We build machines to order, one at a time, for waterworks that run slow sand filters and reservoirs. They drain a filter to scrape it; they want a tracked underwater cleaner, driven from the bank, that takes off the dirty top layer while the filter stays full.

1. Volume: 20 a year. The bank cabinet is a separate order.
2. The cleaning head is 1,200 mm wide. The driver sets its depth from the bank, down to 40 mm into the bed; raised, the whole head clears the bed by 150 mm.
3. It delivers 100 m3/h at 12 m head into the customer's 3 inch hose (76 mm spigot), and passes 45 mm stones.
4. Supply is 400 V three-phase, with 5.5 kW for pumping.
5. It works 7 m down (IP68), in sand and drinking water. Lubricants must be food grade.
6. It travels at 9 m/min or more between lanes, turns on the spot, and pulls 500 N of floating hose and cable.
7. Tracks and head stay where they are when the power fails.
8. Mean ground pressure, standing in air, stays below 45 kPa, so that the bed isn't rutted.
9. It weighs 200 kg in air and hangs level from a two-leg crane sling. It fits within 1.7 m long, 1.45 m wide and 0.85 m high.
10. It runs along concrete walls, which must not catch the head.
11. A stone that jams the head must break nothing, and must be cleared from the bank.
12. A dead machine is hauled out by a line that may carry its whole weight.
13. Water in any dry space is reported ashore before a drive fails.
14. A fitter on site can renew wearing parts and take off the head without welding or machining.

## Design

**What the bed and the water ask for**

My parts add up to about 230 kg, so I take 2,250 N as the whole weight, also for the recovery line.

Ground pressure sizes the tracks. Each pad puts about 1,590 mm² on the sand, so 45 kPa needs 32 pads down. A 744 mm wheelbase with a pad every 38.1 mm puts down at least 38.

Sand gets everywhere. What can run in water does so; motors, gears, electrics, the screw's bearings and its last chain are sealed.

**Where the main things go**

| Question | Chosen | Rejected, and why |
|---|---|---|
| Pump | On the head, beside the inlet | On the bank: 12 m of lift and loss on the suction side exceeds the 10.3 m that the atmosphere can push |
| Gathering sand | Screw, feeding a narrow slot | Open slot, 1,200 x 45 mm: 100 m3/h moves at only 0.5 m/s |
| Screw drive | Gear motor on the arms, two chains | Gear motor on the screw's end: 374 mm long, so the machine passes 1.45 m |
| Lift | One actuator behind, linkage to both arms | One per arm: two drives to keep in step |
| Holding | Self-locking worms and lead screw | Efficient gears with brakes: three more devices to keep dry |

The pump lies between two arms and tilts with them about a pivot above the road wheels. The actuator stands upright at the back, clear of pump and hose.

**Room for stones behind the lip**

Left- and right-hand flights, 100 mm across, bring sand to the middle. Their 30 mm tube leaves 46 mm to the hood, so a 45 mm stone can travel along it. It leaves through a 48 x 70 mm window. From there the slot widens from 8 to 14 mm outward, so that the far ends also draw. Slot and window have 12,600 mm², which gives 2.2 m/s.

Full flights move 80 l/min: 0.715 l a turn, two sides, 56 rpm. At 40 mm depth and 1.2 m width that allows at most 1.7 m/min, so inverters slow the tracks while skimming.

**One gear motor, three times**

370 W at 2,800 rpm is 1.26 N m. A 50:1 worm at 57% makes that 36 N m at 56 rpm. The worm's lead angle is 3.4 degrees, so at rest friction should hold it without a brake.

- **Tracks.** On a 10-tooth sprocket (30.8 mm pitch radius) this is 1,170 N a track at 10.7 m/min. Both together pull 2,340 N, more than the machine weighs, so grip sets the limit. The sprocket hangs 63 mm outside its bearing; when the torque limiter slips at 72 N m, the 25 mm shaft sees 2,340 x 63 / 1,534 = 96 MPa. Its 20 mm end has 73 MPa at the shoulder and 46 of twist, together 108; 316 yields at about 200, but fatigue at shoulder and keyway is still to be worked out.
- **Screw.** After two 1:1 chains, 33 N m remain, or 660 N at the flight tips. In a jam the inverter trips at 49.5 N m and reverses. The limiter takes the rotor's energy, slipping at 66 N m at the screw. The 8 mm screw through the driven 20 mm journal then has 66,000 / 20 / 50.3 = 66 MPa of shear.

A silicon carbide face seal keeps sand from the output's lip seal.

**Lifting 100 kg of head**

The actuator's 7 N m on a Tr16x2 screw gives 4,500 N at 2 mm/s. It turns a rocker; two push rods, two cranks and two straps raise the arms. Over 57 mm of stroke between the stops, the flights go from 54 mm below the bed to 203 mm above.

The lowest position is the hardest. 4,500 N x 162 mm is 730 N m at the rocker and 2,890 N in the rods. The cranks (72 to 131 mm) leave 1,590 N in the straps, which at 284 mm is 450 N m. Pump, head, its two rollers and 10 kg of sediment need about 9.81 x (48 x 0.19 + 49 x 0.5 + 1.5 x 0.65 + 10 x 0.6) = 400 N m in air. That is a thin margin before friction; buoyancy helps under water.

The rocker's shaft sits in its own seats, so tensioning a track leaves the depth alone.

**Materials and processes at 20 a year**

| Pieces | Material | Process | What it asks of the shape |
|---|---|---|---|
| Frame | 316 square tube, mostly 40 x 2 | Sawn, TIG welded | Square or mitred ends |
| Arms, hood, brackets, levers | 316 sheet and plate | Laser, some folded or rolled | Flat blanks, few thicknesses |
| Axles, shafts, pins | 316 bar; 42CrMo4 for the worm shafts | Turned; worm shafts also ground | Standard diameters |
| Gear housings, cans, covers | A356 | Sand cast, machined | 1.2 degree draft; 60 of each a year |
| Track pads | PVC | Injection moulded | 3.5 mm walls, draft; 2,480 a year pay for a mould |
| Wheels, running sleeves | HDPE, acetal | Turned | Round shapes |
| Actuator tube, base, cap | 6061-T6 | Turned | Seal grooves in turned faces |
| Link bushes | Phosphor bronze | Turned | Flanges take side thrust |
| Junction box, lid | PVC, polycarbonate | Milled; cut from sheet | One cord groove |

Bought: pump, motor kits, worm sets with limiters, chains, sprockets, bearings, seals, lead screw, flighting, weld elbows and glands.

**Cables and dry spaces**

Two floating cables come aboard, one for the pump and one for everything else. A clamp and stockings take their pull. A junction box spreads the second cable to three gear motors and the actuator. At 7 m its 8 mm lid carries about 0.6 x 0.07 x 92² / 8² = 6 MPa. Leak probes sit in each gear motor's oil and terminal room, by the actuator's rod seal and on the floor of its motor room, in the pump and in the box. The screw motor's cables unplug at the box.

**Assembly and service**

Weld the frame and head, and build and leak test the gear motors and actuator. Fit the box, track drives and rocker. Complete the head on the bench and pin it to the frame, then add the linkage and actuator. Wheels, side plates, chains and pads go on last.

Each pad has one screw. Six wheels run on renewable sleeves over the welded axles, and the rear two on axles that can be replaced. Each rear axle slides back 32 mm to take up chain wear.

**Check against the brief**

1. Volume: met; castings and the pad are the only pieces that need patterns or a mould of their own.
2. Width: met, 1,200 mm over the end plates; the flights reach 1,110 mm. Depth: about 44 mm is reached at the lower limit switch, but beyond about 30 mm the hood's front lip runs in the sand, so feeding at 40 mm is to be tested. Before that the lip and its screws must go up to over 85 mm above the flights' lowest point, to clear a 45 mm stone lying on the sand at that depth, with the arms' front edges cut back to make room and a longer flap to close the hood; whether stones push past that flap is to be tested too. The bend above the lip ends only 83 mm up, so the hood's front has to be designed anew: its stiffness without that wall has to be worked out, and a key must still reach the flap's screws under the roller arms. The model below still lacks this change, and can't be released without it. Clearance: the upper limit switch leaves about 173 mm under the brush, the lowest point; lifting a head full of sediment in air is to be tested, since the actuator's margin is thin.
3. Flow and head: the pump is rated for 100 m3/h; 12 m of head is to be tested, also with sand. Stones: missed at the front lip, which as drawn leaves them only about 30 mm; behind it they have 46 mm between the screw's tube and the hood, to be gauged after welding, since only 1 mm is to spare; only the screws through the journals, at the tube's ends, stand into that gap.
4. Supply: met, 400 V and 5.5 kW for the pump.
5. Sealing at 7 m: to be tested, above all the sponge gasket of the screw's chain case, which the depth also compresses: unless it can be shown to press harder than the water's 0.7 bar, a solid cord in a groove must replace it. Lubricants: food grade in the gears, the chain case and the lead screw; those in the bought pump, lift motor and bearings are still to be specified. Drinking water: plastics, rubbers, bronze and paint need proof of approval, and the actuator's bare aluminium a coating against corrosion beside stainless steel.
6. Speed: met, 10.7 m/min. Turning: met, each track has its own reversible drive; at a friction of 1 the scrub takes 2,250 x 0.744 / 4 = 420 N m, and they give 1,170 x 0.75 = 880 N m. Pull: the drives give 2,340 N; grip on wet sand is to be tested.
7. Holding: at rest, friction locks worms and lead screw; to be tested under vibration.
8. Ground pressure: met, 37 kPa mean. The centre of mass lies 71 mm ahead of the tracks' middle, so the front edge sees about 58 kPa.
9. Mass: missed, about 230 kg. The pump alone is 48 kg, and I see no cheap way to shed 30 kg: can the buyer's crane and crew handle 230 kg? Level lift: the eyes stand over the estimated centre of mass; to be tested. Size: met, about 1,490 x 1,312 x 750 mm with the head raised.
10. Walls: met. With rollers at the rear axle alone, 13 mm beyond the chain case, about 0.7 degrees of yaw would bring the case to the wall, so the head has a roller at each front corner too, as far out as the rear ones. Seen from above with the head level, the case's front corner lies 22 mm behind that roller's axis and 35 mm outside it. That is 41 mm away, within the roller's radius of 52 mm, so the roller touches first when the machine noses in; beyond about 55 degrees the rubber flap does. With the head raised and so tilted, the corner is 37 mm away, still within the roller, and the flap touches first beyond about 33 degrees. The flights leave some 100 mm unstirred beside a wall: can the buyer clean that strip otherwise?
11. Jams: nothing is meant to shear, but at 66 N m a stone can push a flight along the screw with 6.28 x 66 / 0.1 = 4,100 N; whether its 3 mm sheet bears that must be worked out before release, and clearing by reversal is to be tested.
12. Recovery: the 20 mm mast holds, with about 40 MPa, and about 100 MPa if the line pulls square to its plane, against 200 at yield; its welds to the top beam have yet to be calculated. The locked tracks slide rather than roll.
13. Leak warning: missed in the screw's chain case, which is sealed but needs a probe wired to the box; met elsewhere. The pump's thermal switches report only heat, so it is ordered with a leak probe too, which takes two more cores in its cable and plug. The actuator's probe by the rod seal would miss water in the motor room above it, so a second one lies on that room's floor, at its lowest side; the motor stands 10 mm above the floor. The gear motors and the junction box have probes.
14. Service: met; the head comes off with two pivot pins, two strap screws, two plugs, the cable clamp and the hose, worn flights are renewed together with their tube, and the axle sleeves need a hot-air gun to free their retaining compound.

design.py (build123d, millimetres) builds the pieces and their assembly, and ends with product, the parts list, where each made piece names the folder of its shop programs. Its other words: bodies: what moves as one, the first standing still; joins: how the copies of a body hold; joints: a tree, each at 0 in the pose drawn; stops: copies that meet at the end of a range; loops: pins that close a linkage; couples: gears, screws, belts and cables; rolls: how it runs on the floor; cables: drawn only; order: each copy with the way it comes from, and how far; show: about six seconds of the product at work; along: threaded on before the wire is fixed; digs: goes into the ground; yearly: how many are made in a year; spec: the ratings, loads, sizes and flows of such a product; drives: what moves each axis; tools: tool points with their payload; unit: two parts of one bought reducer or screw. Part 1 of 6:

FILE: design.py
"""Tracked cleaner for sand filters, with a lifting screw head and an onboard pump."""

import math
from functools import cache

from build123d import *


def polar(length, angle, start=(0, 0)):
    return start[0] + length * math.cos(math.radians(angle)), start[1] + length * math.sin(math.radians(angle))


def angle_of(a, b):
    return math.degrees(math.atan2(b[1] - a[1], b[0] - a[0]))


# Stock sheet and plate
SKIN, SHEET, PLATE, THICK, HEAVY, SLAB = 2, 4, 6, 8, 12, 20
WELD_GAP = 0.2  # on the diameter, where a round piece is welded into a cut hole
PRESS, ROTOR_FIT, STATOR_FIT, BUSH_FIT = 0.01, 0.03, 0.2, 0.05  # interference: bearings on their shafts (k5), the motor cores, which are shrunk, and bushes
SEAL_GUARD_FIT = 0.2  # interference that keeps the acetal guards tight in cold water
SLIP, LEAD_IN = 0.01, (1, 1.73)  # play of an outer ring in its seat (H7); 30 degree lead-in of a bore that takes an O-ring
GASKET, GASKET_SET = 2, 1.7  # free and squeezed

# Tracks: chain ISO 606 12B-1 with a bridge on each outer link
TRACK_Y, AXLE_Z, AXLE_STEP, AXLES = 375, 114, 248, 4
AXLE_X = [k * AXLE_STEP for k in range(AXLES)]
DRIVE_X, DRIVE_Z = 148, 531
TRACK_CHAIN = dict(pitch=19.05, roller=12.07, inside=11.68, over_inner=15.62, over_outer=19.3, pin=5.72, pin_length=22.7, height=16.1)
TRACK_LINKS, BRIDGE_TOP, BRIDGE_T, BRIDGE_L = 124, 13.5, 5, 17
TRACK_SPROCKET = dict(teeth=10, width=11.1, tips=69, hub=42, length=30)
PAD_L, PAD_W, PAD_H, PAD_TAPER, PAD_WALL, PAD_RIB, PAD_RIB_Y = 35, 70, 14, 16, 3.5, 2.5, 23
PAD_BOSS, PAD_SEAT, PAD_RECESS, PAD_LUG, DRAFT = 14, 5, 9.5, 3, 1.5
PAD_LUG_Y = (TRACK_CHAIN["over_outer"] + PAD_RIB) / 2 + 0.2
PAD_CORNER_R, PAD_ROOT_R, PAD_SEAT_R, RIB_DRAFT = PAD_WALL / 2, 1, 0.4, 0.6  # the inside corners between the walls, at the roots of boss and ribs, and round the screw's seat
WHEEL_D, WHEEL_W, GROOVE_W, GROOVE_D, RIM_PLAY = 200, 70, 26, 156.8, 0.15
WHEEL_DISH_D, WHEEL_DISH, WHEEL_PCD, WHEEL_BORE = 116, 14, 96, 40
SLEEVE_COLLAR_D, SLEEVE_COLLAR_W = 50, 8
AXLE_D, BUSH_BORE, BUSH_D, BUSH_L, BUSH_FLANGE_D, BUSH_FLANGE, END_PLAY = 20, 20.2, 25, 20, 32, 2, 0.6
JOURNAL_D, FLUSH_GROOVE, SHIM = 25, (4, 14.5), 2  # the wheels run on the rear axles and on the stub axles' wear sleeves; shims of 0 to 4 take up the weldments' tolerance
TAKE_UP = (-32, 4)  # each rear axle slides by itself: 52 mm of chain in all, of which 46 (2%) are for wear; a pair of links is 38
TENSIONER, TENSIONER_TUBE, TENSION_STUD, TENSION_TAP, TENSION_CAP = (-36, 60), (35, 3, 4), 100, 15, 5
RAIL_WINDOW, AXLE_SPIGOT_D, AXLE_SPIGOT = JOURNAL_D + 0.6, 11, SKIN + 0.3

# Frame
TUBE, TUBE_WALL, TUBE_R, HEAVY_WALL, HEAVY_R, FRAME_Y = 40, 2, 4, 5, 6, 310
FRAME_IN, FRAME_OUT, RAIL_TOP = FRAME_Y - TUBE / 2, FRAME_Y + TUBE / 2, AXLE_Z + TUBE / 2
RAIL_X, CROSS_X, BEAM = (-75, 780), (125, 625), (145, 439)
POST_FOOT, POST_ANGLE, POST_L, POST_WALL, POST_HOLES = (-43, RAIL_TOP), 60, 386, 4, (236, 345)
POST_DRAIN_D, POST_DRAIN = 10, 12  # a post is open at its top and welded shut at its foot, so it drains just above the weld
BRACE_ANGLE = POST_ANGLE - 90
BRACE_TOP = polar(TUBE / 2, BRACE_ANGLE, polar(POST_L - TUBE / 2, POST_ANGLE, POST_FOOT))
BRACE_L = (BRACE_TOP[1] - RAIL_TOP) / math.sin(math.radians(-BRACE_ANGLE))
EAR_Z, CLAMP_AT, STOCKING_AT, STOCKING_D = 662, (13, 34), (10, 82), 12
STAY_FOOT, STAY_TOP, STAY_W = (3, EAR_Z + THICK / 2), (-44, 738), 35  # rear corners, and width along x
TOW_EYE, TOW_EYE_D, TOW_EYE_R = (78, 660), 18, 24  # in the mast's plane, for the recovery line's 2 t shackle
CLAMP, CLAMP_STEP, CLAMP_COVER, CLAMP_GRIP = (30, 53, 26), 29, 3, 0.6  # DIN 3015-3 group 2; each ribbed bore is so much under its cable
LIFT_EYE, LIFT_EYE_D = (443, 497), 22  # over the centre of mass, for a 1 t shackle on each side
TAILS, PLUG_D, PLUG_L = (16, 14), 30, 64  # pump cable and drive cable
SKIRT_Y, SKIRT_KNEE, SKIRT_ANGLE, SKIRT_R, SKIRT_TAIL_X, SKIRT_SLOT = 418, 225, 45, 42, -18, 36
SKIRT_EDGES = ((12, 650), (46, 537))  # rear and front edge at the lower and the upper fold
SKIRT_NOTCH_X, SKIRT_TOP = 703, ((194, 510), (140, 480))
STUB_L, AXLE_TAP = SKIRT_Y - FRAME_IN + 3, 20
BAR, BAR_X, BAR_ACCESS, LIGHT_WALL, LIGHT_R = 30, (-22, 302), 17, 2, 3
ROLLER_X, ROLLER_OUT, ROLLER_TIP, ROLLER_FORK = 0, 184, 14, 56  # the rollers stand 13 beyond the chain case and its screws
ROLLER_D, ROLLER_W, ROLLER_R, ROLLER_HUB_D, ROLLER_DISH_D, ROLLER_DISH = 104, 24, 6, 28, 76, 5
HEAD_ROLLER, ROLLER_FEET = (70, 96), (480, 540)  # the head's rollers stand so far ahead of the screw and above it, clear of the chain case; two feet carry each arm

# Head lift
PIVOT, CRANK, CRANK_ROD, CRANK_STRAP = (424, 446), (530, 275), (550, 362), (657, 312)
ROCKER_ROD, ROCKER_RAM = (-55, 362), (-160, 195)
ROCKER_D, ROCKER_WALL, ROCKER_HUB_R = 40, 8, 32
SEAT_W, SEAT_Z, SEAT_Y = 48, (-24, 12), FRAME_IN - SLAB / 2  # the rocker's shaft lies in two seats on the rails
ROCKER_HALF = FRAME_IN - SLAB - SHIM - END_PLAY - BUSH_FLANGE
BOSS_D, BOSS_L = 36, 25
ARM_Y = 221  # inner face of the head's arms
PIN_BOSS_L = FRAME_IN - ARM_Y - BOSS_L - BUSH_FLANGE - END_PLAY - SHIM
PIVOT_PIN_GRIP, PIN_HEAD_D, PIN_HEAD = FRAME_IN - ARM_Y + END_PLAY + SHIM, 28, 4
PIN_D, PIN_HOLE, PIN_PLAY, RAM_PIN_L = 12, 10.2, 0.2, 35  # the actuator hangs on shoulder screws ISO 7379
LINK_D, LINK_HEAD_D, LINK_HEAD, ROD_GRIP, STRAP_GRIP = 16, 24, 2, 20, 10  # rods and straps turn on sleeves that M10 screws clamp to the plates: 57 MPa of bending and 84 of preload on a sleeve's foot
LINK_BORE, LINK_FLANGE_D, LINK_FLANGE = 19, 25, 3.8
STRAP_Y, STRAP_W = ARM_Y + SHEET + 4, 28
CRANK_Y, ROD_Y, FORK_GAP = STRAP_Y + 10, STRAP_Y, SLAB
EYE_D, EYE_SHANK_D, EYE_W, EYE_NOSE, EYE_FLAT, EYE_L, EYE_TAP = 28, 24, 12, 14, 34, 70, 29
ROD_D, ROD_STUD, ROD_THREAD, ROD_ENGAGED = 20, 16, 40, 24
TOP_STUD, TOP_STUD_L, TOP_SHOULDER, TOP_FLAT = 16, 36, -26, -20  # the top eye is turned square to its fork, and locked by a nut
TOP_TAP, TOP_CORE = 27, 30  # depths of its thread and of the core hole in the cap
PUSH_ROD_L = CRANK_ROD[0] - ROCKER_ROD[0] - 2 * (EYE_L - ROD_ENGAGED)

# Actuator; heights run along it from the rod's eye
RAM_LEAN, RAM_OUT, RAM_IN, RAM_EYE_X, RAM_EYE_Z = 8, 33, 24, 25, 510
RAM_TOP = polar(RAM_EYE_X, -RAM_LEAN, polar(RAM_EYE_Z, 90 - RAM_LEAN, ROCKER_RAM))
RAM_TUBE_D, RAM_TUBE_Z, RAM_COLLAR_D, RAM_COLLAR_Z = 70, 122, 85, 212
RAM_BASE_D, RAM_BASE_Z, RAM_CAN_D, RAM_CAN_WALL, RAM_CAN_Z, RAM_CAP_Z = 160, 250, 140, 3, (288, 445), 472
TIE_R, TIE_L, TIES, CAN_RIB, CAN_RIBS = 74, 240, range(0, 360, 60), (10, 80), range(50, 360, 120)
BASE_SCREW_R, BASE_SCREWS = 75, range(40, 360, 120)
RAM_ROD_D, RAM_ROD_Z, RAM_BORE, PISTON_D, PISTON_Z = 28, 84, 50, 44, (204, 234)
RAM_SEAT_Z, RAM_MOTOR_Z, RAM_SPIGOT, RAM_CAN_BORE, RAM_SCREW_R, RAM_MOTOR_R = PISTON_Z[1] + RAM_IN, 308, 10, 135, 35, 48
RAM_WIPER, RAM_SEAL, RAM_GUIDE, RAM_BEARING = (RAM_ROD_D, 40, 7, 10), (RAM_ROD_D, 38, 7), (28.1, 32, 25), (15, 35, 15.9)  # the wiper's height is given without and with its lip
RAM_SEAL_Z, RAM_GUIDE_Z, RAM_BEARING_Z = RAM_TUBE_Z + 11, RAM_TUBE_Z + 22, RAM_SEAT_Z + 4
RAM_STOP_Z, GRIND_RELIEF = PISTON_Z[0] - RAM_OUT, (0.3, 3)
SUMP_Z, SUMP_W, SUMP_DEPTH = RAM_STOP_Z + 1, 5, 3  # water that passes the rod seal gathers in this groove, which breaks into the leak probe's hole
LEAD_D, LEAD_PITCH, LEAD_Z, LEAD_NUT_D, LEAD_NUT_L = 16, 2, 174, 28, 20
LEAD_NUT_Z, LEAD_THREAD, RAM_FLATS = PISTON_Z[1] - LEAD_NUT_L - 5, 5.6, (24, 10)  # the flats hold the rod while its lock nut is tightened, and stay short of the wiper
NUT_SCREW_Z, MAGNET = LEAD_NUT_Z + 5, (40, 46, 5)  # a ring magnet works the limit switches however the rod is turned
SENSOR_R, SENSOR_D, SENSOR_L, SENSOR_HOLE, MAGNET_Z = 30, 5.8, 12, 6, 221
# The limit switches are unipolar Hall switches, and the magnet's north face looks up. They open at 10 mT, 5.7 mm from its middle, and stay open to the stop, where they have 18 mT.
# Beyond 9 mm the field points the other way, and has 4.2 mT at most.
SWITCH_AT_STOP = 4  # from the magnet's middle: each switch opens 1.7 mm before its stop
SENSORS = ((-15, MAGNET_Z - RAM_OUT - SWITCH_AT_STOP), (15, MAGNET_Z + RAM_IN + SWITCH_AT_STOP), (75, SUMP_Z + (SUMP_W + SENSOR_L) / 2))  # angle and height of the two limit switches and the leak probe
RAM_GLAND = (-42, 12)
ROOM_PROBE_X, ROOM_PROBE = 61, (8, 20, 3)  # the actuator leans, so water in its motor room gathers on this side

# Gear motor; origin on the output shaft, x away from the drum, z along the motor
MODULE, WHEEL_TEETH, WORM_PD, WORM_HALF, GEAR_W, GEAR_HUB = 1.5, 50, 25, 20, 20, 30  # a matched worm set on 50 mm centres
WORM_BORE, WORM_HUB_D, WORM_PIN_Z, MESH_SHIFT = 14, 20, -26, 4  # the throated wheel comes in beside the worm, and is then shifted into mesh
SPRING_PIN_D, SPRING_PIN_L, SPRING_PIN_WALL, SPRING_PIN_CHAMFER, SPRING_PIN_SLOT = 4, 20, 0.8, 0.75, 0.48  # ISO 8752, through worm and shaft
SLIP_SLEEVE_R, SLIP_CONE_R, SLIP_SEAT, SLIP_NUT_R = 19, (22, 23.5), (-3, 10), 25  # the wheel's two cone seats, between which its hub slips
WORM_X = -(MODULE * WHEEL_TEETH + WORM_PD) / 2
CROSS_R, CROSS_HALF, CROSS_BORE, CROSS_CORE, CROSS_SPIGOT = 50, 70, 80, 89, 12
COLUMN_R, COLUMN_CORE, COLUMN_FOOT = 31, 38, -58
DRUM_R, DRUM_Z, DRUM_X, DRUM_WALL, DRUM_BORE, DRUM_SEAT = 86, 25, (-150, -73), 8, 158, 9
DECK_Z, DECK_T, DECK_SPIGOT, BLEND = 70, 8, 4, 2.5
CAN_D, CAN_H, CAN_WALL, CAN_BOSS_D, CAN_BOSS_H, CAN_LUG_R, CAN_LUGS = 150, 102, 7, 52, 5, 84, (0, 97, 263)
LUG_R, LUG_T, SPOT_FACE, SPOT_DEPTH, COVER_LUG_R, COVER_LUGS, COVER_T, COVER_RIM = 8, 10, 12, 2, 93, (90, 210, 330), 7, 4
POWER_PORT, SIGNAL_PORT = (-127, 85, 70), (-132, 64, 95)  # x, face and height: M20 x 1.5 and M12 x 1.5
WIRE_WAY, WIRE_WAY_D, STRIP_X, STRIP_Z, STRIP_HOLES, EARTH_UP, PROBE_Z = -102, 14, -86, -5, 32, 22, -42
STRIP_BODY, STRIP_FOOT, POLES = (50, 16.5, 10), (10, 2), range(-20, 21, 8)  # the terminal blocks' screws stand in end feet, 7.6 from the nearest pole
OIL_PORT, OIL_PROBE_Z, OIL_PROBE_SEAT = 10, -27, (16, 1.5)  # M10 x 1, for the gear room's plugs and its probe
OIL_HOLES = ((-45, -20), (0, -20), (45, 30))  # angle and place along the cross tube, clear of the pump's outlet: to drain, to check the level, which 0.4 l reach, and to fill
BARREL_D, BARREL_END, BARREL_PCD, BARREL_SCREWS, BARREL_GRIP = 120, 130, 90, (60, 120, 240, 300), 50
BLIND_FLOOR, BLIND_POCKET = 120, (16, 94, 25)  # depth, start and width of a recess behind the blind bearing, which saves weight
NECK_D, NECK_END, MOUNT_R = 64, 205, 52
MOUNT_HOLES, MOUNT_TAP, TRACK_MOUNT, HEAD_MOUNT = range(30, 360, 60), 18, (90, 150, 210, 270), (30, 150, 210, 330)
B6201, B6204, B6205, MOTOR_SEAL, OUTPUT_SEAL = (12, 32, 10), (20, 47, 14), (25, 52, 15), (20, 47, 7), (24, 40, 7)
FACE_SEAT, FACE_RING_D, BELLOWS_GRIP = (43, 8), 38, 0.08  # the face seal that keeps sand and water from the lip seal
FOOT_BEARING_Z, TOP_BEARING_Z, MOTOR_SEAL_Z, BLIND_BEARING_Y, NECK_BEARING_Y, NECK_SEAL_Y = -46, 48, 66.5, 75, 170, 189
STATOR_D, STATOR_BORE, STACK_Z, STACK, WINDING, ROTOR_SEAT = 130, 70, 100, 40, 19, 18
SHAFT_SHOULDER, SHAFT_END, SHAFT_END_D, SHAFT_MID_D = 216, 243.5, 20, 30
KEY_6, KEY_8, WHEEL_KEYWAY = (6, 6, 25, 3.5), (8, 7, 25, 4), 15.8  # DIN 6885 A: width, height, length, depth in the shaft
CLIPS = {20: (19, 1.2, 2.6), 25: (23.9, 1.2, 3), 28: (29.4, 1.2, 2.9), 35: (37, 1.5, 3.4), 38: (40, 1.5, 3.7), 47: (49.5, 1.75, 4.4)}  # DIN 471 and 472: groove, thickness, width
UNIT_Y = TRACK_Y - SHAFT_SHOULDER - TRACK_SPROCKET["length"] + TRACK_SPROCKET["width"] / 2

# Head; origin on its pivot, x along the pump, z along the duct
HEAD_TILT, HEAD_MOTOR, STRAP_PIN = 8, (263, 15), (310, 68)
# The arm's chain runs in the water like the tracks, and is the same stainless 12B-1 on the same sprockets: 1170 N are 13 MPa in its joints.
ARM_CHAIN, ARM_SPROCKET = TRACK_CHAIN, TRACK_SPROCKET
MOTOR_TAKE_UP = (-10, 1)  # the gear motor slides along the chain: 20 mm of its 914, or 2.2%, are for wear
SCREW_CHAIN = dict(pitch=12.7, roller=8.51, inside=7.75, over_inner=11.3, over_outer=14.5, pin=4.45, pin_length=17, height=11.8)  # ISO 606 08B-1, in the greased case
SCREW_SPROCKET = dict(teeth=15, width=7.2, tips=66.2, hub=45, length=28)
ARM_LINKS, ARM_CHAIN_ANGLE, CASE_LINKS, CASE_ANGLE = 48, -51, 44, -53
SHOE_IN, SHOE_RAMP, SHOE_TRAVEL = 6, 45, 12  # a shoe presses in the slack run of the case's chain; its travel takes up 6.4 mm, over 1% of the chain
ARM_CENTRES = (ARM_LINKS - ARM_SPROCKET["teeth"]) / 2 * ARM_CHAIN["pitch"]
CASE_CENTRES = (CASE_LINKS - SCREW_SPROCKET["teeth"]) / 2 * SCREW_CHAIN["pitch"] - SHOE_IN ** 2 / SHOE_RAMP / 2
CROSS_SHAFT = polar(ARM_CENTRES, ARM_CHAIN_ANGLE, HEAD_MOTOR)
SCREW = polar(CASE_CENTRES, CASE_ANGLE, CROSS_SHAFT)
HUB_Y = ARM_Y - BUSH_FLANGE - END_PLAY
HEAD_UNIT_Y = SHAFT_SHOULDER + ARM_SPROCKET["length"] - HUB_Y
CHEEK_Y, NECK_ROOM, NECK_WAY_X = BARREL_END - HEAD_UNIT_Y, NECK_D + 2, -3  # the gear motor's neck comes down into the cheek so far behind its place
ARM_R, ARM_KNEE_TOP, ARM_KNEE, ARM_LEG_TOP, ARM_LEG_ANGLE, ARM_FLANGE, ARM_WINDOW = 44, (288, 63), (238, -29), (325, 20), -50, 26, 34
SPACER_D, KEEPER, KEEPER_SIZE, BOSS_SCREWS = 20, (486, -230), (30, 22), ((527, -244), (553, -269), (519, -303))
ARM_SLIT_W, ARM_SLITS = 3, (((241, -6), (238, -19)), ((308, -18), (303, -59)), ((524, -315), (516, -335)))
GUARD_T, GUARD_Y, GUARD_HALF, GUARD_SPLIT, GUARD_ENDS, GUARD_FLANGES = 1, 170, 43, 9, (-55, 405), (49.5, 27.5)  # x along the arm's chain
GUARD_RELIEF, GUARD_LUG, GUARD_IN, GUARD_TAP = 5, (14, 40), GUARD_HALF + 2 * GUARD_T, 10  # the lugs' width at their ends and at the spacer
GUARD_SPOTS = [(along, GUARD_SPLIT) for along in (111, 280)]
SPACERS = [(35, -24), *[polar(y, ARM_CHAIN_ANGLE + 90, polar(x, ARM_CHAIN_ANGLE, HEAD_MOTOR)) for x, y in GUARD_SPOTS]]
HEAD_HALF, HOOD_IN, HOOD_R, HOOD_REAR, HOOD_LIP_Z, HOOD_LIP, LIP_HOLE_X = 600, 61, 28, -12, -16, 88, 76
HOOD_HALF, HOOD_OUT = HEAD_HALF - PLATE, HOOD_IN + SKIN
DUCT_HALF, DUCT_NECK, DUCT_END, DUCT_TOP, ARM_NOTCH = 25, 58, 470, 157, 121.5
SLOT_HALF, SLOT_W, STONE_WINDOW = 455, (8, 14), (48, 70)  # the slot widens from the middle outward, so that the pump draws along all of it
ROW_STEP, ROW_COUNT, REAR_BAR, REAR_BAR_WALL, REAR_BAR_Z = 180, 7, 25, 1.5, 7
ROW = [(k - (ROW_COUNT - 1) / 2) * ROW_STEP for k in range(ROW_COUNT)]
BRUSH_H = 50  # its bristles end 5 below the flights, and close the hood behind the screw
FLAP_X, FLAP_R, FLAP_ANGLE, FLAP_TIP, STRIP_W = 66, 50, 50, 20, 20
AUGER_D, AUGER_WALL, FLIGHT_W, FLIGHT_T, FLIGHT_PITCH, FLIGHT_TURNS, FLIGHT_START = 30, 5, 35, 3, 100, 5.25, 30  # 45 mm stones pass between tube and hood all along the head
SEAL_BOSS_L, SHAFT_SEAL, SHAFT_SEAL_Z, IDLE_FLANGE, AUGER_FLOAT = 34, (20, 30, 7), 22, 4, 4  # the screw is located at its driven end, and floats at the other
IDLE_FLANGE_D, IDLE_SCREWS = 64, [(s * 24, 0) for s in (-1, 1)]  # two screws hold the idle bush, whose fit slackens in cold water
AUGER_HALF = HEAD_HALF - SEAL_BOSS_L - BUSH_FLANGE - END_PLAY
JOURNAL_Y, JOURNAL_BORE, JOURNAL_PIN_Y, JOURNAL_PIN_D = 503, AXLE_D + 0.2, 546, 8  # a shoulder screw passes each journal: 65 MPa of shear when the worm wheel's hub slips
CASE_HUB_Y = HEAD_HALF + BUSH_FLANGE + END_PLAY
SHAFT_TIP_Y = CASE_HUB_Y + SCREW_SPROCKET["length"]
CASE_R, CASE_DEPTH, CASE_POST, CASE_OIL, CASE_TAB = (41, 48), 37, 105, -20, (35, 68)
SPONGE, SPONGE_SET, SPONGE_LANDS = 3, 2, (1, 3.5)  # the case's gasket, free and squeezed, and its width outside and inside the case's edge
SHOE, SHOE_FOOT, SHOE_FACE, SHOE_SCREWS = (108, 8, 35), (42, 9), -30.6, ((62, 2), (128, 2))
COLLAR = (AXLE_D, 32, 14)  # DIN 705 A
ELBOW_D, ELBOW_WALL, ELBOW_R, FLANGE, FLANGE_HOLES = 104, 2, 100, (154, 136), (128, 104)  # across the machine first: the bolts stand clear of the pipe
FLANGE_Z = SCREW[1] + DUCT_TOP + PLATE + GASKET_SET
PUMP_Z, INLET_X = FLANGE_Z + ELBOW_R, SCREW[0] - ELBOW_R
PUMP_FACE = INLET_X - GASKET_SET - PLATE
PUMP_D, PUMP_TAIL, PUMP_MOTOR_D, PUMP_INLET, PUMP_HEAD = 200, -110, 140, 90, (-42, 68, 114)
SADDLE_X, SADDLE_RIM, SADDLE_GAP = 10, 20, 3.5
HOSE_D, HOSE_WALL, BEND_R, BEND_CORNER, SPIGOT_TOP = 76.1, 2, 95, (42, 102), 212  # for 3 inch hose
BEND_LEG = BEND_R * math.tan(math.radians(22.5))
OUTLET, OUTLET_HOLES = (122, 108), (100, 80)  # across the machine first

# Junction box
BOX, BOX_WALL, BOX_FLOOR, BOX_CORNER, BOX_LID, BOX_Z = (208, 124, 60), 16, 12, 7, 8, 400
BOX_X = BEAM[0] + TUBE / 2 + PLATE
BOX_FEET = [(s * (BOX[0] - BOX_WALL) / 2, y) for s in (-1, 1) for y in (-35, 5)]
BOX_PORTS, BOX_PORT_Z, LID_SCREWS, BOX_GROOVE = ((-1, -8), (-1, 33), (1, -33), (1, 33), (1, 0)), 40, (197, 113), (1.5, 3.9, 2.3)  # ports: side and height; groove: land, width and depth, for a 3 mm cord
LID_ROW, LID_END_SCREW = 4, 16.5  # screws along each long side of the lid, and the place of the one between the ports of each short side
HEAD_PORT, RIGHT_PORT, LIFT_PORT, LEFT_PORT, FEED_PORT = range(len(BOX_PORTS))
PILLAR_AT, PILLAR_D, PILLAR_H, PILLAR_CORD, BOX_PROBE_AT = (0, 0), 12, 22, 1.5, (-42, -39)
EARTH_BAR, EARTH_WAYS, EARTH_HOLE_Z = (9, 60, 7), (-25, -17, -9, 9, 17, 25), 3  # on the pillar, with a clamp for each earth core and each screen
SOCKET_D, SOCKET_Z, ELBOW_Z, ELBOW_REACH, ELBOW_CABLES = 22, (6, 24), 42, 30, ((12, 5), (7, -8))  # the head's plug; each cable's diameter and place
BOARD, BOARD_HOLES, BOARD_AT, BOARD_POST, BOX_STRIPS = (76, 56, 1.6), (66, 46), (-45, 0), 8, ((47, 20), (47, -20))
BOARD_TERMINALS, TERMINAL_STEP = [(8.5 * (k - 2.5), y) for y in (21, -21) for k in range(6)], 3.5
SUPPLY, ALARM, LIMITS_OUT, A_OUT, B_OUT, LIFT_FEED, SCREW_PROBE, RIGHT_PROBE, LEFT_PROBE, LIFT_PROBE, LIMITS_IN, ENCODER_IN = range(len(BOARD_TERMINALS))

CLEAR = {3: 3.4, 4: 4.5, 5: 5.5, 6: 6.6, 8: 9, 10: 11}  # ISO 273 clearance holes
PITCH = {3: 0.5, 4: 0.7, 5: 0.8, 6: 1, 8: 1.25, 10: 1.5, 12: 1.75, 16: 2}
UP = (Align.CENTER, Align.CENTER, Align.MIN)
DOWN = (Align.CENTER, Align.CENTER, Align.MAX)


# ---------------------------------------------------------------- sketches and features

def around(*circles):
    """The face inside a band laid anticlockwise round circles (x, y, r); a negative r is a hollow, no r a sharp corner."""
    circles = [(*c, 0)[:3] for c in circles]
    ways = [math.atan2(b[1] - a[1], b[0] - a[0]) + math.asin(max(-1, min(1, (a[2] - b[2]) / math.dist(a[:2], b[:2])))) for a, b in zip(circles, circles[1:] + circles[:1])]

    def on(c, way):
        return Vector(c[0] + c[2] * math.sin(way), c[1] - c[2] * math.cos(way))

    edges = []
    for k, c in enumerate(circles):
        come, go = ways[k - 1], ways[k]
        if c[2]:
            turn = (go - come) % math.tau if c[2] > 0 else -((come - go) % math.tau)
            edges.append(Edge.make_three_point_arc(on(c, come), on(c, come + turn / 2), on(c, go)))
        end = on(circles[(k + 1) % len(circles)], go)
        if (end - on(c, go)).length > 1e-4:
            edges.append(Edge.make_line(on(c, go), end))
    return Face(Wire(edges))


def rounded(*corners):
    """An anticlockwise polygon; a third number rounds that corner."""
    circles = []
    for before, corner, after in zip(corners[-1:] + corners[:-1], corners, corners[1:] + corners[:1]):
        here, r = Vector(*corner[:2]), (*corner, 0)[2]
        a, b = (Vector(*before[:2]) - here).normalized(), (Vector(*after[:2]) - here).normalized()
        centre = here + (a + b) * (r / abs(a.cross(b).Z)) if r else here
        circles.append((centre.X, centre.Y, math.copysign(r, b.cross(a).Z)))
    return around(*circles)


def half_section(*corners):
    """Half the section of a turned piece, (radius, z) at each corner; a third number chamfers that corner."""
    points = []
    for before, corner, after in zip(corners[-1:] + corners[:-1], corners, corners[1:] + corners[:1]):
        here = Vector(corner[0], 0, corner[1])
        points += [here + (Vector(to[0], 0, to[1]) - here).normalized() * corner[2] for to in (before, after)] if len(corner) > 2 else [here]
    return Face(Wire.make_polygon(points))


def disc(d, x=0, y=0):
    return Face(Wire.make_circle(d / 2, Plane((x, y, 0))))


def oblong(w, h, x=0, y=0, r=0):
    return rounded(*[(x + i * w / 2, y + j * h / 2, r) for i, j in ((-1, -1), (1, -1), (1, 1), (-1, 1))])


def pierced(face, *holes):
    return face.cut(*holes).faces()[0]


def grid(x, y):
    return [(i * x / 2, j * y / 2) for i in (-1, 1) for j in (-1, 1)]


def box_section(size, wall=LIGHT_WALL, r=LIGHT_R):
    return pierced(oblong(size, size, r=r), oblong(size - 2 * wall, size - 2 * wall, r=r - wall))


def at(point, way=(0, 0, 1), x=None):
    """A place whose z points along way."""
    return Plane(point, x_dir=x or ((0, 1, 0) if abs(way[0]) > 0.99 else Vector(1, 0, 0) - Vector(way).normalized() * Vector(way).normalized().X), z_dir=way).location


def drilled(d, depth, point, way=(0, 0, -1), core=None):
    """A blind hole with the drill's point; with core, a tapped hole above three pitches of core hole."""
    bore, full = core or d, depth + (3 * (d - core) if core else 0)
    thread = [(d / 2, 0), (d / 2, depth), (bore / 2, depth)] if core else [(d / 2, 0)]
    return Solid.revolve(half_section((0, 0), *thread, (bore / 2, full), (0, full + 0.3 * bore)), 360, Axis.Z).moved(at(point, way))


def tapped(d, depth, point, way=(0, 0, -1)):
    return drilled(d, depth, point, way, round(d - PITCH[d], 1))


def rod(d, length, point, way=(0, 0, 1)):
    return Solid.make_cylinder(d / 2, length, Plane(at(point, way)))


def sleeve(bore, outside, length, stock=0):
    """A boss or hub; stock is left in a bore that is reamed after welding."""
    r = bore / 2 - stock
    with BuildPart() as boss:
        revolve(half_section((r, 0, 0.6 + stock), (outside / 2, 0, 0.5), (outside / 2, length, 0.5), (r, length, 0.6 + stock)), Axis.Z)
    return boss.part


def lead_in(d, point, way):
    """The cone at the mouth of a bore that takes an O-ring."""
    return Solid.make_cone(d / 2 + LEAD_IN[0], d / 2, LEAD_IN[1], Plane(at(point, way)))


def keyway(key, shaft_d, z):
    """The seat of a parallel key on the +x side of a shaft along z."""
    w, _, length, depth = key
    face = around((0, -(length - w) / 2, w / 2), (0, (length - w) / 2, w / 2))
    return Solid.extrude(face, (0, 0, 2 * depth)).moved(at((shaft_d / 2 - depth, 0, z), (1, 0, 0)))


def groove(r, depth, z, width):
    """The four corners of a groove in a face of radius r, met on the way up."""
    return (r, z), (r - depth, z), (r - depth, z + width), (r, z + width)


def clip_groove(d, z, way=1):
    """A circlip's groove; the clip bears on the wall at z."""
    root, thick, _ = CLIPS[d]
    return groove(d / 2, (d - root) / 2, min(z, z + way * (thick + 0.1)), thick + 0.1)


def seal_groove(d, cord, z):
    """The groove of a radial O-ring centred on z, for a bore of diameter d: a fifth of the cord is squeezed."""
    return groove(d / 2 - 0.03, 0.8 * cord - 0.03, z - 0.65 * cord, 1.3 * cord)


def k_factor(radius, t):
    return 0.38 if radius <= t else 0.43 if radius <= 3 * t else 0.5


def allowance(angle, radius, t):
    return math.radians(abs(angle)) * (radius + k_factor(radius, t) * t)


def folded(flat, t, bends, base):
    """Sheet folded from its flat. A bend is (from, to, angle, inner radius), with its flange on the left."""
    frames = [at((*p, 0), x=(q[0] - p[0], q[1] - p[1], 0)) for p, q, *_ in bends]
    zones = [oblong(math.dist(p, q) + 0.02, allowance(angle, r, t), math.dist(p, q) / 2).moved(frame) for (p, q, angle, r), frame in zip(bends, frames)]
    panels, solids = flat.cut(*zones).faces(), []

    def unroll(panel, place, left):
        solids.append(Solid.extrude(panel, (0, 0, t)).moved(place))
        for k in [k for k in left if zones[k].distance_to(panel) < 1e-4]:
            p, q, angle, r = bends[k]
            half, length = allowance(angle, r, t) / 2, math.dist(p, q)
            hinge = Vector(0, -half, r + t if angle > 0 else -r)
            edge = Face(Wire.make_polygon([(0, -half, 0), (length, -half, 0), (length, -half, t), (0, -half, t)]))
            solids.append(Solid.revolve(edge, abs(angle), Axis(hinge, (angle, 0, 0))).moved(place * frames[k]))
            swing = Location(hinge) * Location((0, 0, 0), (angle, 0, 0)) * Location(-hinge - Vector(0, 2 * half, 0))
            flange = next(f for f in panels if f is not panel and zones[k].distance_to(f) < 1e-4)
            unroll(flange, place * frames[k] * swing * frames[k].inverse(), [n for n in left if n != k])

    unroll(min(panels, key=lambda f: f.distance_to((*base, 0))), Location(), range(len(bends)))
    return solids


def cut_plate(face, t):
    with BuildPart() as plate:
        extrude(face, t, (0, 0, 1))
    return plate.part


def head_point(u, w):
    """Where a point of the head lies in the side view."""
    return polar(w, HEAD_TILT + 90, polar(u, HEAD_TILT, PIVOT))


def by_screw(a, b, *r):
    return SCREW[0] + a, SCREW[1] + b, *r


# ---------------------------------------------------------------- frame

def frame_section():
    return box_section(TUBE, TUBE_WALL, TUBE_R)


def take_up_slot(width, back=TAKE_UP[0]):
    """A slot along x, in which a rear axle slides."""
    return around(*[(x, 0, width / 2) for x in (back, TAKE_UP[1])])


def make_rail():
    with BuildPart() as rail:
        extrude(frame_section().moved(Location((0, 0, RAIL_X[0]))), RAIL_X[1] - RAIL_X[0], (0, 0, 1))
        add([rod(AXLE_D + 0.1, TUBE, (0, -TUBE / 2, x), (0, 1, 0)) for x in AXLE_X[1:]], mode=Mode.SUBTRACT)
        extrude(Plane.ZX * take_up_slot(RAIL_WINDOW), TUBE / 2, (0, 1, 0), mode=Mode.SUBTRACT)  # in the outer wall
    return rail.part


def make_cross_beam():
    with BuildPart() as beam:
        extrude(frame_section(), FRAME_IN, both=True)
    return beam.part


def make_top_beam():
    with BuildPart() as beam:
        extrude(box_section(TUBE, HEAVY_WALL, HEAVY_R), FRAME_IN, both=True)
    return beam.part


def make_tension_block():
    """Slides in the rail, and keeps the rear axle square."""
    low, high = TENSIONER
    with BuildPart() as block:
        extrude(box_section(*TENSIONER_TUBE).moved(Location((0, 0, low))), high - low, (0, 0, 1))
        add(rod(JOURNAL_D + 0.1, TUBE, (0, -TUBE / 2, 0), (0, 1, 0)), mode=Mode.SUBTRACT)
    return block.part


def make_tension_cap():
    spigot, bore = TUBE / 2 - TUBE_WALL - 0.4, CLEAR[8] / 2
    with BuildPart() as cap:
        revolve(half_section((bore, -4), (spigot, -4, 1), (spigot, 0), (TUBE / 2, 0), (TUBE / 2, TENSION_CAP, 1), (bore, TENSION_CAP)), Axis.Z)
    return cap.part


def make_post():
    with BuildPart() as post:
        extrude(box_section(TUBE, POST_WALL, HEAVY_R).moved(Location((0, 0, -TUBE))), POST_L + TUBE, (0, 0, 1))
        split(bisect_by=Plane.XY.rotated((0, POST_ANGLE - 90, 0)))
        add([rod(5, TUBE, (0, -TUBE / 2, z), (0, 1, 0)) for z in POST_HOLES], mode=Mode.SUBTRACT)  # M5, for the side plate
        add(rod(POST_DRAIN_D, TUBE, (0, -TUBE / 2, POST_DRAIN), (0, 1, 0)), mode=Mode.SUBTRACT)
    return post.part


def make_brace():
    with BuildPart() as brace:
        extrude(frame_section().moved(Location((0, 0, -2 * TUBE))), BRACE_L + 2 * TUBE, (0, 0, 1))
        split(bisect_by=Plane.XY.rotated((0, 90 + BRACE_ANGLE, 0)))
    return brace.part


def make_motor_mount():
    r, slot, x, z, half = BARREL_D / 2 + 3, NECK_D / 2 + 1, BEAM[0] - DRIVE_X, BEAM[1] - DRIVE_Z, TUBE / 2 + 0.1
    face = around((x + 2 * half, z - half + 6, 6), (0, 0, r), (x - 2 * half, z - half + 6, 6))
    neck = around((0, 0, slot), (2 * r, 0, slot))
    return cut_plate(pierced(face, neck, oblong(2 * half, 4 * half - 0.1, x, z - half - 0.05), *[disc(CLEAR[8], *polar(MOUNT_R, a)) for a in TRACK_MOUNT]), HEAVY)


def make_pivot_plate():
    foot = [polar(TUBE / 4, BRACE_ANGLE - 90, polar(along, BRACE_ANGLE, BRACE_TOP)) for along in (235, 485)]
    face = around((*foot[0], 4), (*foot[1], 4), (*CRANK, 32), (503, 462, -40), (*LIFT_EYE, LIFT_EYE_D + 2), (PIVOT[0] + 2, PIVOT[1] + 4, 32))
    window = around((425, 339, 14), (478, 306, 14), (445, 378, 14))
    return cut_plate(pierced(face, disc(BOSS_D + WELD_GAP, *PIVOT), disc(BOSS_D + WELD_GAP, *CRANK), disc(LIFT_EYE_D, *LIFT_EYE), window), THICK)


def make_pin_boss():
    return sleeve(AXLE_D + 0.1, BOSS_D, PIN_BOSS_L)


def make_mast():
    """Its foot grips the top beam on three sides, and its head has the recovery line's eye: the whole machine, hung on it, bends it with 40 MPa."""
    (x, z), half, top, tip = BEAM, TUBE / 2 + 0.1, TOW_EYE[1] + TOW_EYE_R, TOW_EYE[0] + TOW_EYE_R / math.tan(math.radians(22.5))
    foot = (x + 14, z - half - 14, 4), (x + 14, z - half), (x - half, z - half), (x - half, z + half), (x + 14, z + half), (x + 14, z + half + 9, 3)
    head = (56, top - tip + 56, 40), (tip, top, TOW_EYE_R), (12, top, 3)
    return cut_plate(pierced(rounded(*foot, (95, z + half + 9, 20), (58, 520, 40), *head, (12, 490, 40), (75, z - half - 14, 40)), disc(TOW_EYE_D, *TOW_EYE)), SLAB)


def make_fork_plate():
    face = rounded((-113, 686, 4), (-8, 682, 10), (-4, 640, 8), (18, 612, 5), (50, 612, 5), (50, 652, 10), (-4, 740, 8), (-113, 742, 5))
    return cut_plate(pierced(face, disc(PIN_D + 0.1, *RAM_TOP)), PLATE)


def make_fork_stay():
    """Lies along the fork plate's slanted edge, from its top down to the ear."""
    (x0, z0), (x1, z1) = STAY_FOOT, STAY_TOP
    return cut_plate(rounded((x0, z0), (x0 + STAY_W, z0), (x1 + STAY_W, z1, 3), (x1, z1, 1)), SHEET)


def make_cable_ear():
    """The left ear carries the cable clamp. The outer holes take only the stockings of the two floating cables, which drag with 300 N at most."""
    face = rounded((-4, 0), (40, 0), (40, 42, 8), (22, 100, 8), (-4, 100, 8))
    return cut_plate(pierced(face, disc(STOCKING_D, *STOCKING_AT), disc(8, *CLAMP_AT)), THICK)


def make_box_bracket():
    half, top = BOX[0] / 2 + 5, BEAM[1] + TUBE / 2 - TUBE_R - BOX_Z
    face = rounded((-half, -BOX[1] / 2, 8), (half, -BOX[1] / 2, 8), (half, top, 2), (-half, top, 2))
    windows = [oblong(72, 84, s * 49, -8, 12) for s in (-1, 1)]
    return cut_plate(pierced(face, *windows, disc(PILLAR_D + WELD_GAP / 2, *PILLAR_AT), *[disc(CLEAR[6], *spot) for spot in BOX_FEET]), PLATE)


def make_earth_pillar():
    """Welded to the frame, it reaches through the junction box's floor to the earth bar."""
    r = PILLAR_D / 2 - 0.03
    with BuildPart() as pillar:
        revolve(half_section((0, -PLATE), (r, -PLATE, 0.5), *seal_groove(PILLAR_D, PILLAR_CORD, BOX_FLOOR / 2), (r, PILLAR_H, 0.5), (0, PILLAR_H)), Axis.Z)
        add(tapped(5, 10, (0, 0, PILLAR_H)), mode=Mode.SUBTRACT)
    return pillar.part


def make_stub_axle():
    with BuildPart() as axle:
        revolve(half_section((0, 0), (AXLE_D / 2, 0, 1), (AXLE_D / 2, STUB_L, 1), (0, STUB_L)), Axis.Z)
        add(tapped(8, AXLE_TAP, (0, 0, STUB_L)), mode=Mode.SUBTRACT)
    return axle.part


def make_wear_sleeve():
    """Slips over a stub axle, and is renewed when the sand has worn it."""
    return sleeve(AXLE_D + 0.1, JOURNAL_D, SKIRT_Y - FRAME_OUT)


REAR_AXLE_Y = (FRAME_Y - TENSIONER_TUBE[0] / 2, SKIRT_Y + AXLE_SPIGOT)


def make_rear_axle():
    """Its z is the distance from the middle. The tension stud pulls it directly; its screw tightens on the spigot, and slides with it along the side plate."""
    (start, end), r = REAR_AXLE_Y, JOURNAL_D / 2
    with BuildPart() as axle:
        revolve(half_section((0, start), (r, start, 1), (r, SKIRT_Y, 1), (AXLE_SPIGOT_D / 2, SKIRT_Y), (AXLE_SPIGOT_D / 2, end), (0, end)), Axis.Z)
        add([tapped(8, AXLE_TAP + 1, (0, 0, end)), tapped(8, TENSION_TAP, (-r, 0, FRAME_Y), (1, 0, 0))], mode=Mode.SUBTRACT)
    return axle.part


def side_plate_flat():
    """The right side plate in the flat, its bends and a point of its skirt."""
    turn, zone = math.radians(SKIRT_ANGLE), allowance(SKIRT_ANGLE, SKIN, SKIN)
    slope = (SKIRT_Y - FRAME_OUT - 3 * SKIN * (1 - math.cos(turn))) / math.sin(turn)
    gain = 2 * zone + slope - 3 * SKIN * math.sin(turn) - slope * math.cos(turn)
    (rear0, front0), (rear1, front1) = SKIRT_EDGES
    low, high = SKIRT_KNEE, SKIRT_KNEE + zone + slope
    face = around((SKIRT_TAIL_X, AXLE_Z, SKIRT_R), (AXLE_X[-1], AXLE_Z, SKIRT_R), (SKIRT_NOTCH_X + 3, AXLE_Z + SKIRT_R + 5, -5), (front0, low), (front0, low + zone), (front1, high), (front1, high + zone),
                  *[(x, z + gain - 8, 8) for x, z in SKIRT_TOP], (rear1, high + zone), (rear1, high), (rear0, low + zone), (rear0, low), (-38, AXLE_Z + SKIRT_R + 8, -8))
    slot = take_up_slot(AXLE_SPIGOT_D + 0.4, -SKIRT_SLOT).moved(Location((0, AXLE_Z, 0)))
    screws = [disc(CLEAR[5], x, z + gain) for x, z in (polar(along, POST_ANGLE, POST_FOOT) for along in POST_HOLES)]
    bends = [((rear0, low + zone / 2), (front0, low + zone / 2), -SKIRT_ANGLE, SKIN), ((rear1, high + zone / 2), (front1, high + zone / 2), SKIRT_ANGLE, SKIN)]
    return pierced(face, slot, *screws, *[disc(CLEAR[8], x, AXLE_Z) for x in AXLE_X[1:]]), SKIN, bends, (AXLE_STEP / 2, AXLE_Z)


@cache
def make_right_side_plate():
    with BuildPart() as plate:
        add(folded(*side_plate_flat()))
    return plate.part


def make_left_side_plate():
    with BuildPart() as plate:
        add(mirror(make_right_side_plate(), Plane.YZ, mode=Mode.PRIVATE))
    return plate.part


def bar_notch():
    """Room for the rear axle's screw and washer, open to the bar's end."""
    return take_up_slot(BAR_ACCESS + 1, BAR_X[0] - BAR_ACCESS)


def make_roller_bar():
    with BuildPart() as bar:
        extrude(box_section(BAR).moved(Location((0, 0, BAR_X[0]))), BAR_X[1] - BAR_X[0], (0, 0, 1))
        add([*[rod(BAR_ACCESS, BAR / 2, (0, 0, x), (0, 1, 0)) for x in AXLE_X[:2]], rod(CLEAR[8], BAR / 2, (0, 0, AXLE_X[1]), (0, -1, 0))], mode=Mode.SUBTRACT)
        extrude(Plane.ZX * bar_notch(), BAR / 2, (0, -1, 0), mode=Mode.SUBTRACT)
    return bar.part


FORK_W = BAR - 2 * LIGHT_WALL


def roller_fork():
    """What is cut from the arm's side walls, about the roller's axis."""
    return oblong(ROLLER_FORK + ROLLER_TIP + BAR, FORK_W, (ROLLER_TIP + BAR - ROLLER_FORK) / 2, r=6.5)


def make_roller_arm():
    with BuildPart() as arm:
        extrude(box_section(BAR), ROLLER_OUT + ROLLER_TIP, (0, 0, 1))
        extrude(Plane.ZX * roller_fork().moved(Location((ROLLER_OUT, 0, 0))), BAR, both=True, mode=Mode.SUBTRACT)
        add(rod(PIN_HOLE, BAR, (-BAR / 2, 0, ROLLER_OUT), (1, 0, 0)), mode=Mode.SUBTRACT)
    return arm.part


def roller_blank():
    r, bore, hub, rim, face = ROLLER_D / 2, LINK_D / 2 + 0.1, ROLLER_HUB_D / 2, ROLLER_W / 2, FORK_W / 2 - PIN_PLAY
    with BuildPart() as blank:
        revolve(Plane.XZ * rounded((bore + 0.5, -face), (hub, -face), (hub, -rim), (r, -rim, ROLLER_R), (r, rim, ROLLER_R), (hub, rim), (hub, face), (bore + 0.5, face), (bore, face - 0.5), (bore, 0.5 - face)), Axis.Z)
    return blank.part


def make_guide_roller():
    with BuildPart() as roller:
        add(roller_blank())
        extrude(pierced(disc(ROLLER_DISH_D), disc(ROLLER_HUB_D)).moved(Location((0, 0, ROLLER_W / 2))), ROLLER_DISH, (0, 0, -1), mode=Mode.SUBTRACT)
    return roller.part


# ---------------------------------------------------------------- tracks

def make_wheel_half():
    """Two halves, screwed face to face, leave the chain's groove between their rims."""
    half, floor, bore, rim = WHEEL_W / 2, WHEEL_W / 2 - WHEEL_DISH, WHEEL_BORE / 2, WHEEL_D / 2 - RIM_PLAY
    with BuildPart() as wheel:
        revolve(half_section((bore, SLEEVE_COLLAR_W / 2, 0.5), (SLEEVE_COLLAR_D / 2 + 0.2, SLEEVE_COLLAR_W / 2), (SLEEVE_COLLAR_D / 2 + 0.2, 0), (GROOVE_D / 2, 0), (GROOVE_D / 2, GROOVE_W / 2), (rim, GROOVE_W / 2, 2),
                             (rim, half, 2), (WHEEL_DISH_D / 2, half, 1), (WHEEL_DISH_D / 2, floor), (bore, floor, 0.5)), Axis.Z)
        for angles, d in (((90, 270), CLEAR[6]), ((0, 180), 6)):
            add([rod(d, half, (*polar(WHEEL_PCD / 2, a), 0)) for a in angles], mode=Mode.SUBTRACT)
    return wheel.part


def make_wheel_sleeve():
    """Runs in water; a groove lets the sand wash through."""
    inner, outer, r, collar = FRAME_OUT + END_PLAY - TRACK_Y, SKIRT_Y - END_PLAY - TRACK_Y, WHEEL_BORE / 2 + 0.03, SLEEVE_COLLAR_W / 2
    bore, (width, reach) = JOURNAL_D / 2 + 0.1, FLUSH_GROOVE
    with BuildPart() as sleeve:
        revolve(half_section((bore, inner, 0.5), (r, inner, 1), (r, -collar), (SLEEVE_COLLAR_D / 2, -collar, 0.5), (SLEEVE_COLLAR_D / 2, collar, 0.5), (r, collar), (r, outer, 1), (bore, outer, 0.5)), Axis.Z)
        extrude(oblong(reach, width, reach / 2), -inner, both=True, mode=Mode.SUBTRACT)
    return sleeve.part

def pad_room():
    """The hollow under a pad, between its boss and ribs."""
    inset = 2 * PAD_WALL
    with BuildPart() as ribs:
        for face in (disc(PAD_BOSS), oblong(PAD_RIB, PAD_W), *[oblong(PAD_L, PAD_RIB, 0, s * y) for s in (-1, 1) for y in (PAD_LUG_Y, PAD_RIB_Y)]):
            extrude(face, PAD_H, (0, 0, 1), taper=-RIB_DRAFT)
    with BuildPart() as room:
        extrude(oblong(PAD_L - inset, PAD_W - inset), PAD_H - PAD_WALL, (0, 0, 1), taper=PAD_TAPER)
        fillet([edge for edge in room.edges() if edge.center().Z > 1], PAD_CORNER_R)
        add(ribs.part, mode=Mode.SUBTRACT)
        fillet([edge for edge in room.edges() if edge.center().Z > 1 and ribs.part.distance_to(edge @ 0.5) < 0.01], PAD_ROOT_R)
    return room.part


def pad_lugs():
    """Two lugs straddle the chain's bridge and keep the pad square."""
    return [extrude(oblong(BRIDGE_L, PAD_RIB, 0, s * PAD_LUG_Y), PAD_LUG, (0, 0, -1), taper=DRAFT, mode=Mode.PRIVATE) for s in (-1, 1)]


def make_track_pad():
    with BuildPart() as pad:
        extrude(oblong(PAD_L, PAD_W), PAD_H, (0, 0, 1), taper=PAD_TAPER)
        add(pad_room(), mode=Mode.SUBTRACT)
        add(pad_lugs())
        lean = math.tan(math.radians(DRAFT))
        revolve(Plane.XZ * rounded((0, 0), (CLEAR[5] / 2, 0), (CLEAR[5] / 2 + PAD_SEAT * lean, PAD_SEAT), (PAD_RECESS / 2, PAD_SEAT, PAD_SEAT_R), (PAD_RECESS / 2 + (PAD_H - PAD_SEAT) * lean, PAD_H), (0, PAD_H)), Axis.Z, mode=Mode.SUBTRACT)
    return pad.part


# ---------------------------------------------------------------- head lift

def make_bush():
    r = BUSH_D / 2 + 0.03
    with BuildPart() as bush:
        revolve(half_section((BUSH_BORE / 2, -BUSH_L, 0.5), (r, -BUSH_L, 0.8), (r, 0), (BUSH_FLANGE_D / 2, 0), (BUSH_FLANGE_D / 2, BUSH_FLANGE, 0.3), (BUSH_BORE / 2, BUSH_FLANGE, 0.5)), Axis.Z)
    return bush.part


def bronze_bush(pin):
    r, bore = (LINK_BORE + BUSH_FIT) / 2, pin / 2 + 0.05
    with BuildPart() as bush:
        revolve(half_section((bore, 0.2 - PLATE), (r, 0.2 - PLATE, 0.4), (r, 0), (LINK_FLANGE_D / 2, 0), (LINK_FLANGE_D / 2, LINK_FLANGE, 0.3), (bore, LINK_FLANGE, 0.4)), Axis.Z)
    return bush.part


def make_link_bush():
    return bronze_bush(LINK_D)


def make_ram_bush():
    return bronze_bush(PIN_D)


def link_sleeve(grip):
    r, bore, under, top = LINK_D / 2, PIN_HOLE / 2, grip + PIN_PLAY, grip + LINK_HEAD
    with BuildPart() as pin:
        revolve(half_section((bore, 0), (r, 0, 0.3), (r, under), (LINK_HEAD_D / 2, under), (LINK_HEAD_D / 2, top, 0.5), (bore, top, 0.3)), Axis.Z)
    return pin.part


def make_rod_sleeve():
    return link_sleeve(ROD_GRIP)


def make_strap_sleeve():
    return link_sleeve(STRAP_GRIP)


def make_boss():
    return sleeve(BUSH_D, BOSS_D, BOSS_L)


def make_pivot_pin():
    end = PIVOT_PIN_GRIP + 4
    with BuildPart() as pin:
        revolve(half_section((0, -PIN_HEAD), (PIN_HEAD_D / 2, -PIN_HEAD, 1), (PIN_HEAD_D / 2, 0), (AXLE_D / 2, 0), *clip_groove(AXLE_D, PIVOT_PIN_GRIP), (AXLE_D / 2, end, 1), (0, end)), Axis.Z)
    return pin.part


def make_rocker_seat():
    (low, high), r = SEAT_Z, AXLE_D / 2 + 0.1
    with BuildPart() as seat:
        extrude(pierced(oblong(SEAT_W, high - low, 0, (low + high) / 2, 2), around((0, 0.1, r), (0, 2 * high, r))), SLAB, (0, 0, 1))
        add(rod(CLEAR[8], -low, (0, low, SLAB / 2), (0, 1, 0)), mode=Mode.SUBTRACT)
    return seat.part


def make_rocker_shaft():
    end = FRAME_IN - SHIM
    with BuildPart() as shaft:
        revolve(half_section((0, -end), (AXLE_D / 2, -end, 1), (AXLE_D / 2, end, 1), (0, end)), Axis.Z)
        add([rod(8, AXLE_D, (0, -AXLE_D / 2, s * SEAT_Y), (0, 1, 0)) for s in (-1, 1)], mode=Mode.SUBTRACT)  # M8
    return shaft.part


def make_rocker_tube():
    with BuildPart() as tube:
        extrude(pierced(disc(ROCKER_D), disc(ROCKER_D - 2 * ROCKER_WALL)), ROCKER_HALF, both=True)
        add([drilled(BUSH_D, BUSH_L + 4, (0, 0, s * ROCKER_HALF), (0, 0, -s)) for s in (-1, 1)], mode=Mode.SUBTRACT)
    return tube.part


def make_ram_lever():
    x, z = ROCKER_RAM[0], ROCKER_RAM[1] - AXLE_Z
    face = around((0, 0, ROCKER_HUB_R), (x, z, 15), (x - 23, z - 33, 6))
    return cut_plate(pierced(face, disc(ROCKER_D + WELD_GAP), disc(PIN_D + 0.1, x, z)), PLATE)


def make_rod_lever():
    x, z = ROCKER_ROD[0], ROCKER_ROD[1] - AXLE_Z
    face = around((0, 0, ROCKER_HUB_R), (x + 25, z - 17, 8), (x, z, 19))
    return cut_plate(pierced(face, disc(ROCKER_D + WELD_GAP), disc(PIN_HOLE, x, z)), PLATE)


def make_crank():
    face = around((*CRANK, 28), (*CRANK_STRAP, 16), (CRANK_ROD[0] + 44, CRANK_ROD[1] - 2, 6), (*CRANK_ROD, 16))
    return cut_plate(pierced(face, disc(BOSS_D + WELD_GAP, *CRANK), disc(PIN_HOLE, *CRANK_ROD), disc(PIN_HOLE, *CRANK_STRAP)), PLATE)


def make_strap():
    length = math.dist(CRANK_STRAP, head_point(*STRAP_PIN))
    return cut_plate(pierced(around((0, 0, STRAP_W / 2), (length, 0, STRAP_W / 2)), disc(LINK_BORE), disc(LINK_BORE, length)), PLATE)


def flats(width, low, high):
    """Two flats, square to y, on a round piece along z."""
    return [Solid.make_box(2 * EYE_D, EYE_D, high - low, Plane((-EYE_D, y, low))) for y in (width / 2, -width / 2 - EYE_D)]


def eye_cuts(low, high):
    """The two flats and the cross bore of an eye whose pin lies along y."""
    return [rod(LINK_BORE, 2 * EYE_D, (0, -EYE_D, 0), (0, 1, 0)), *flats(EYE_W, low, high)]
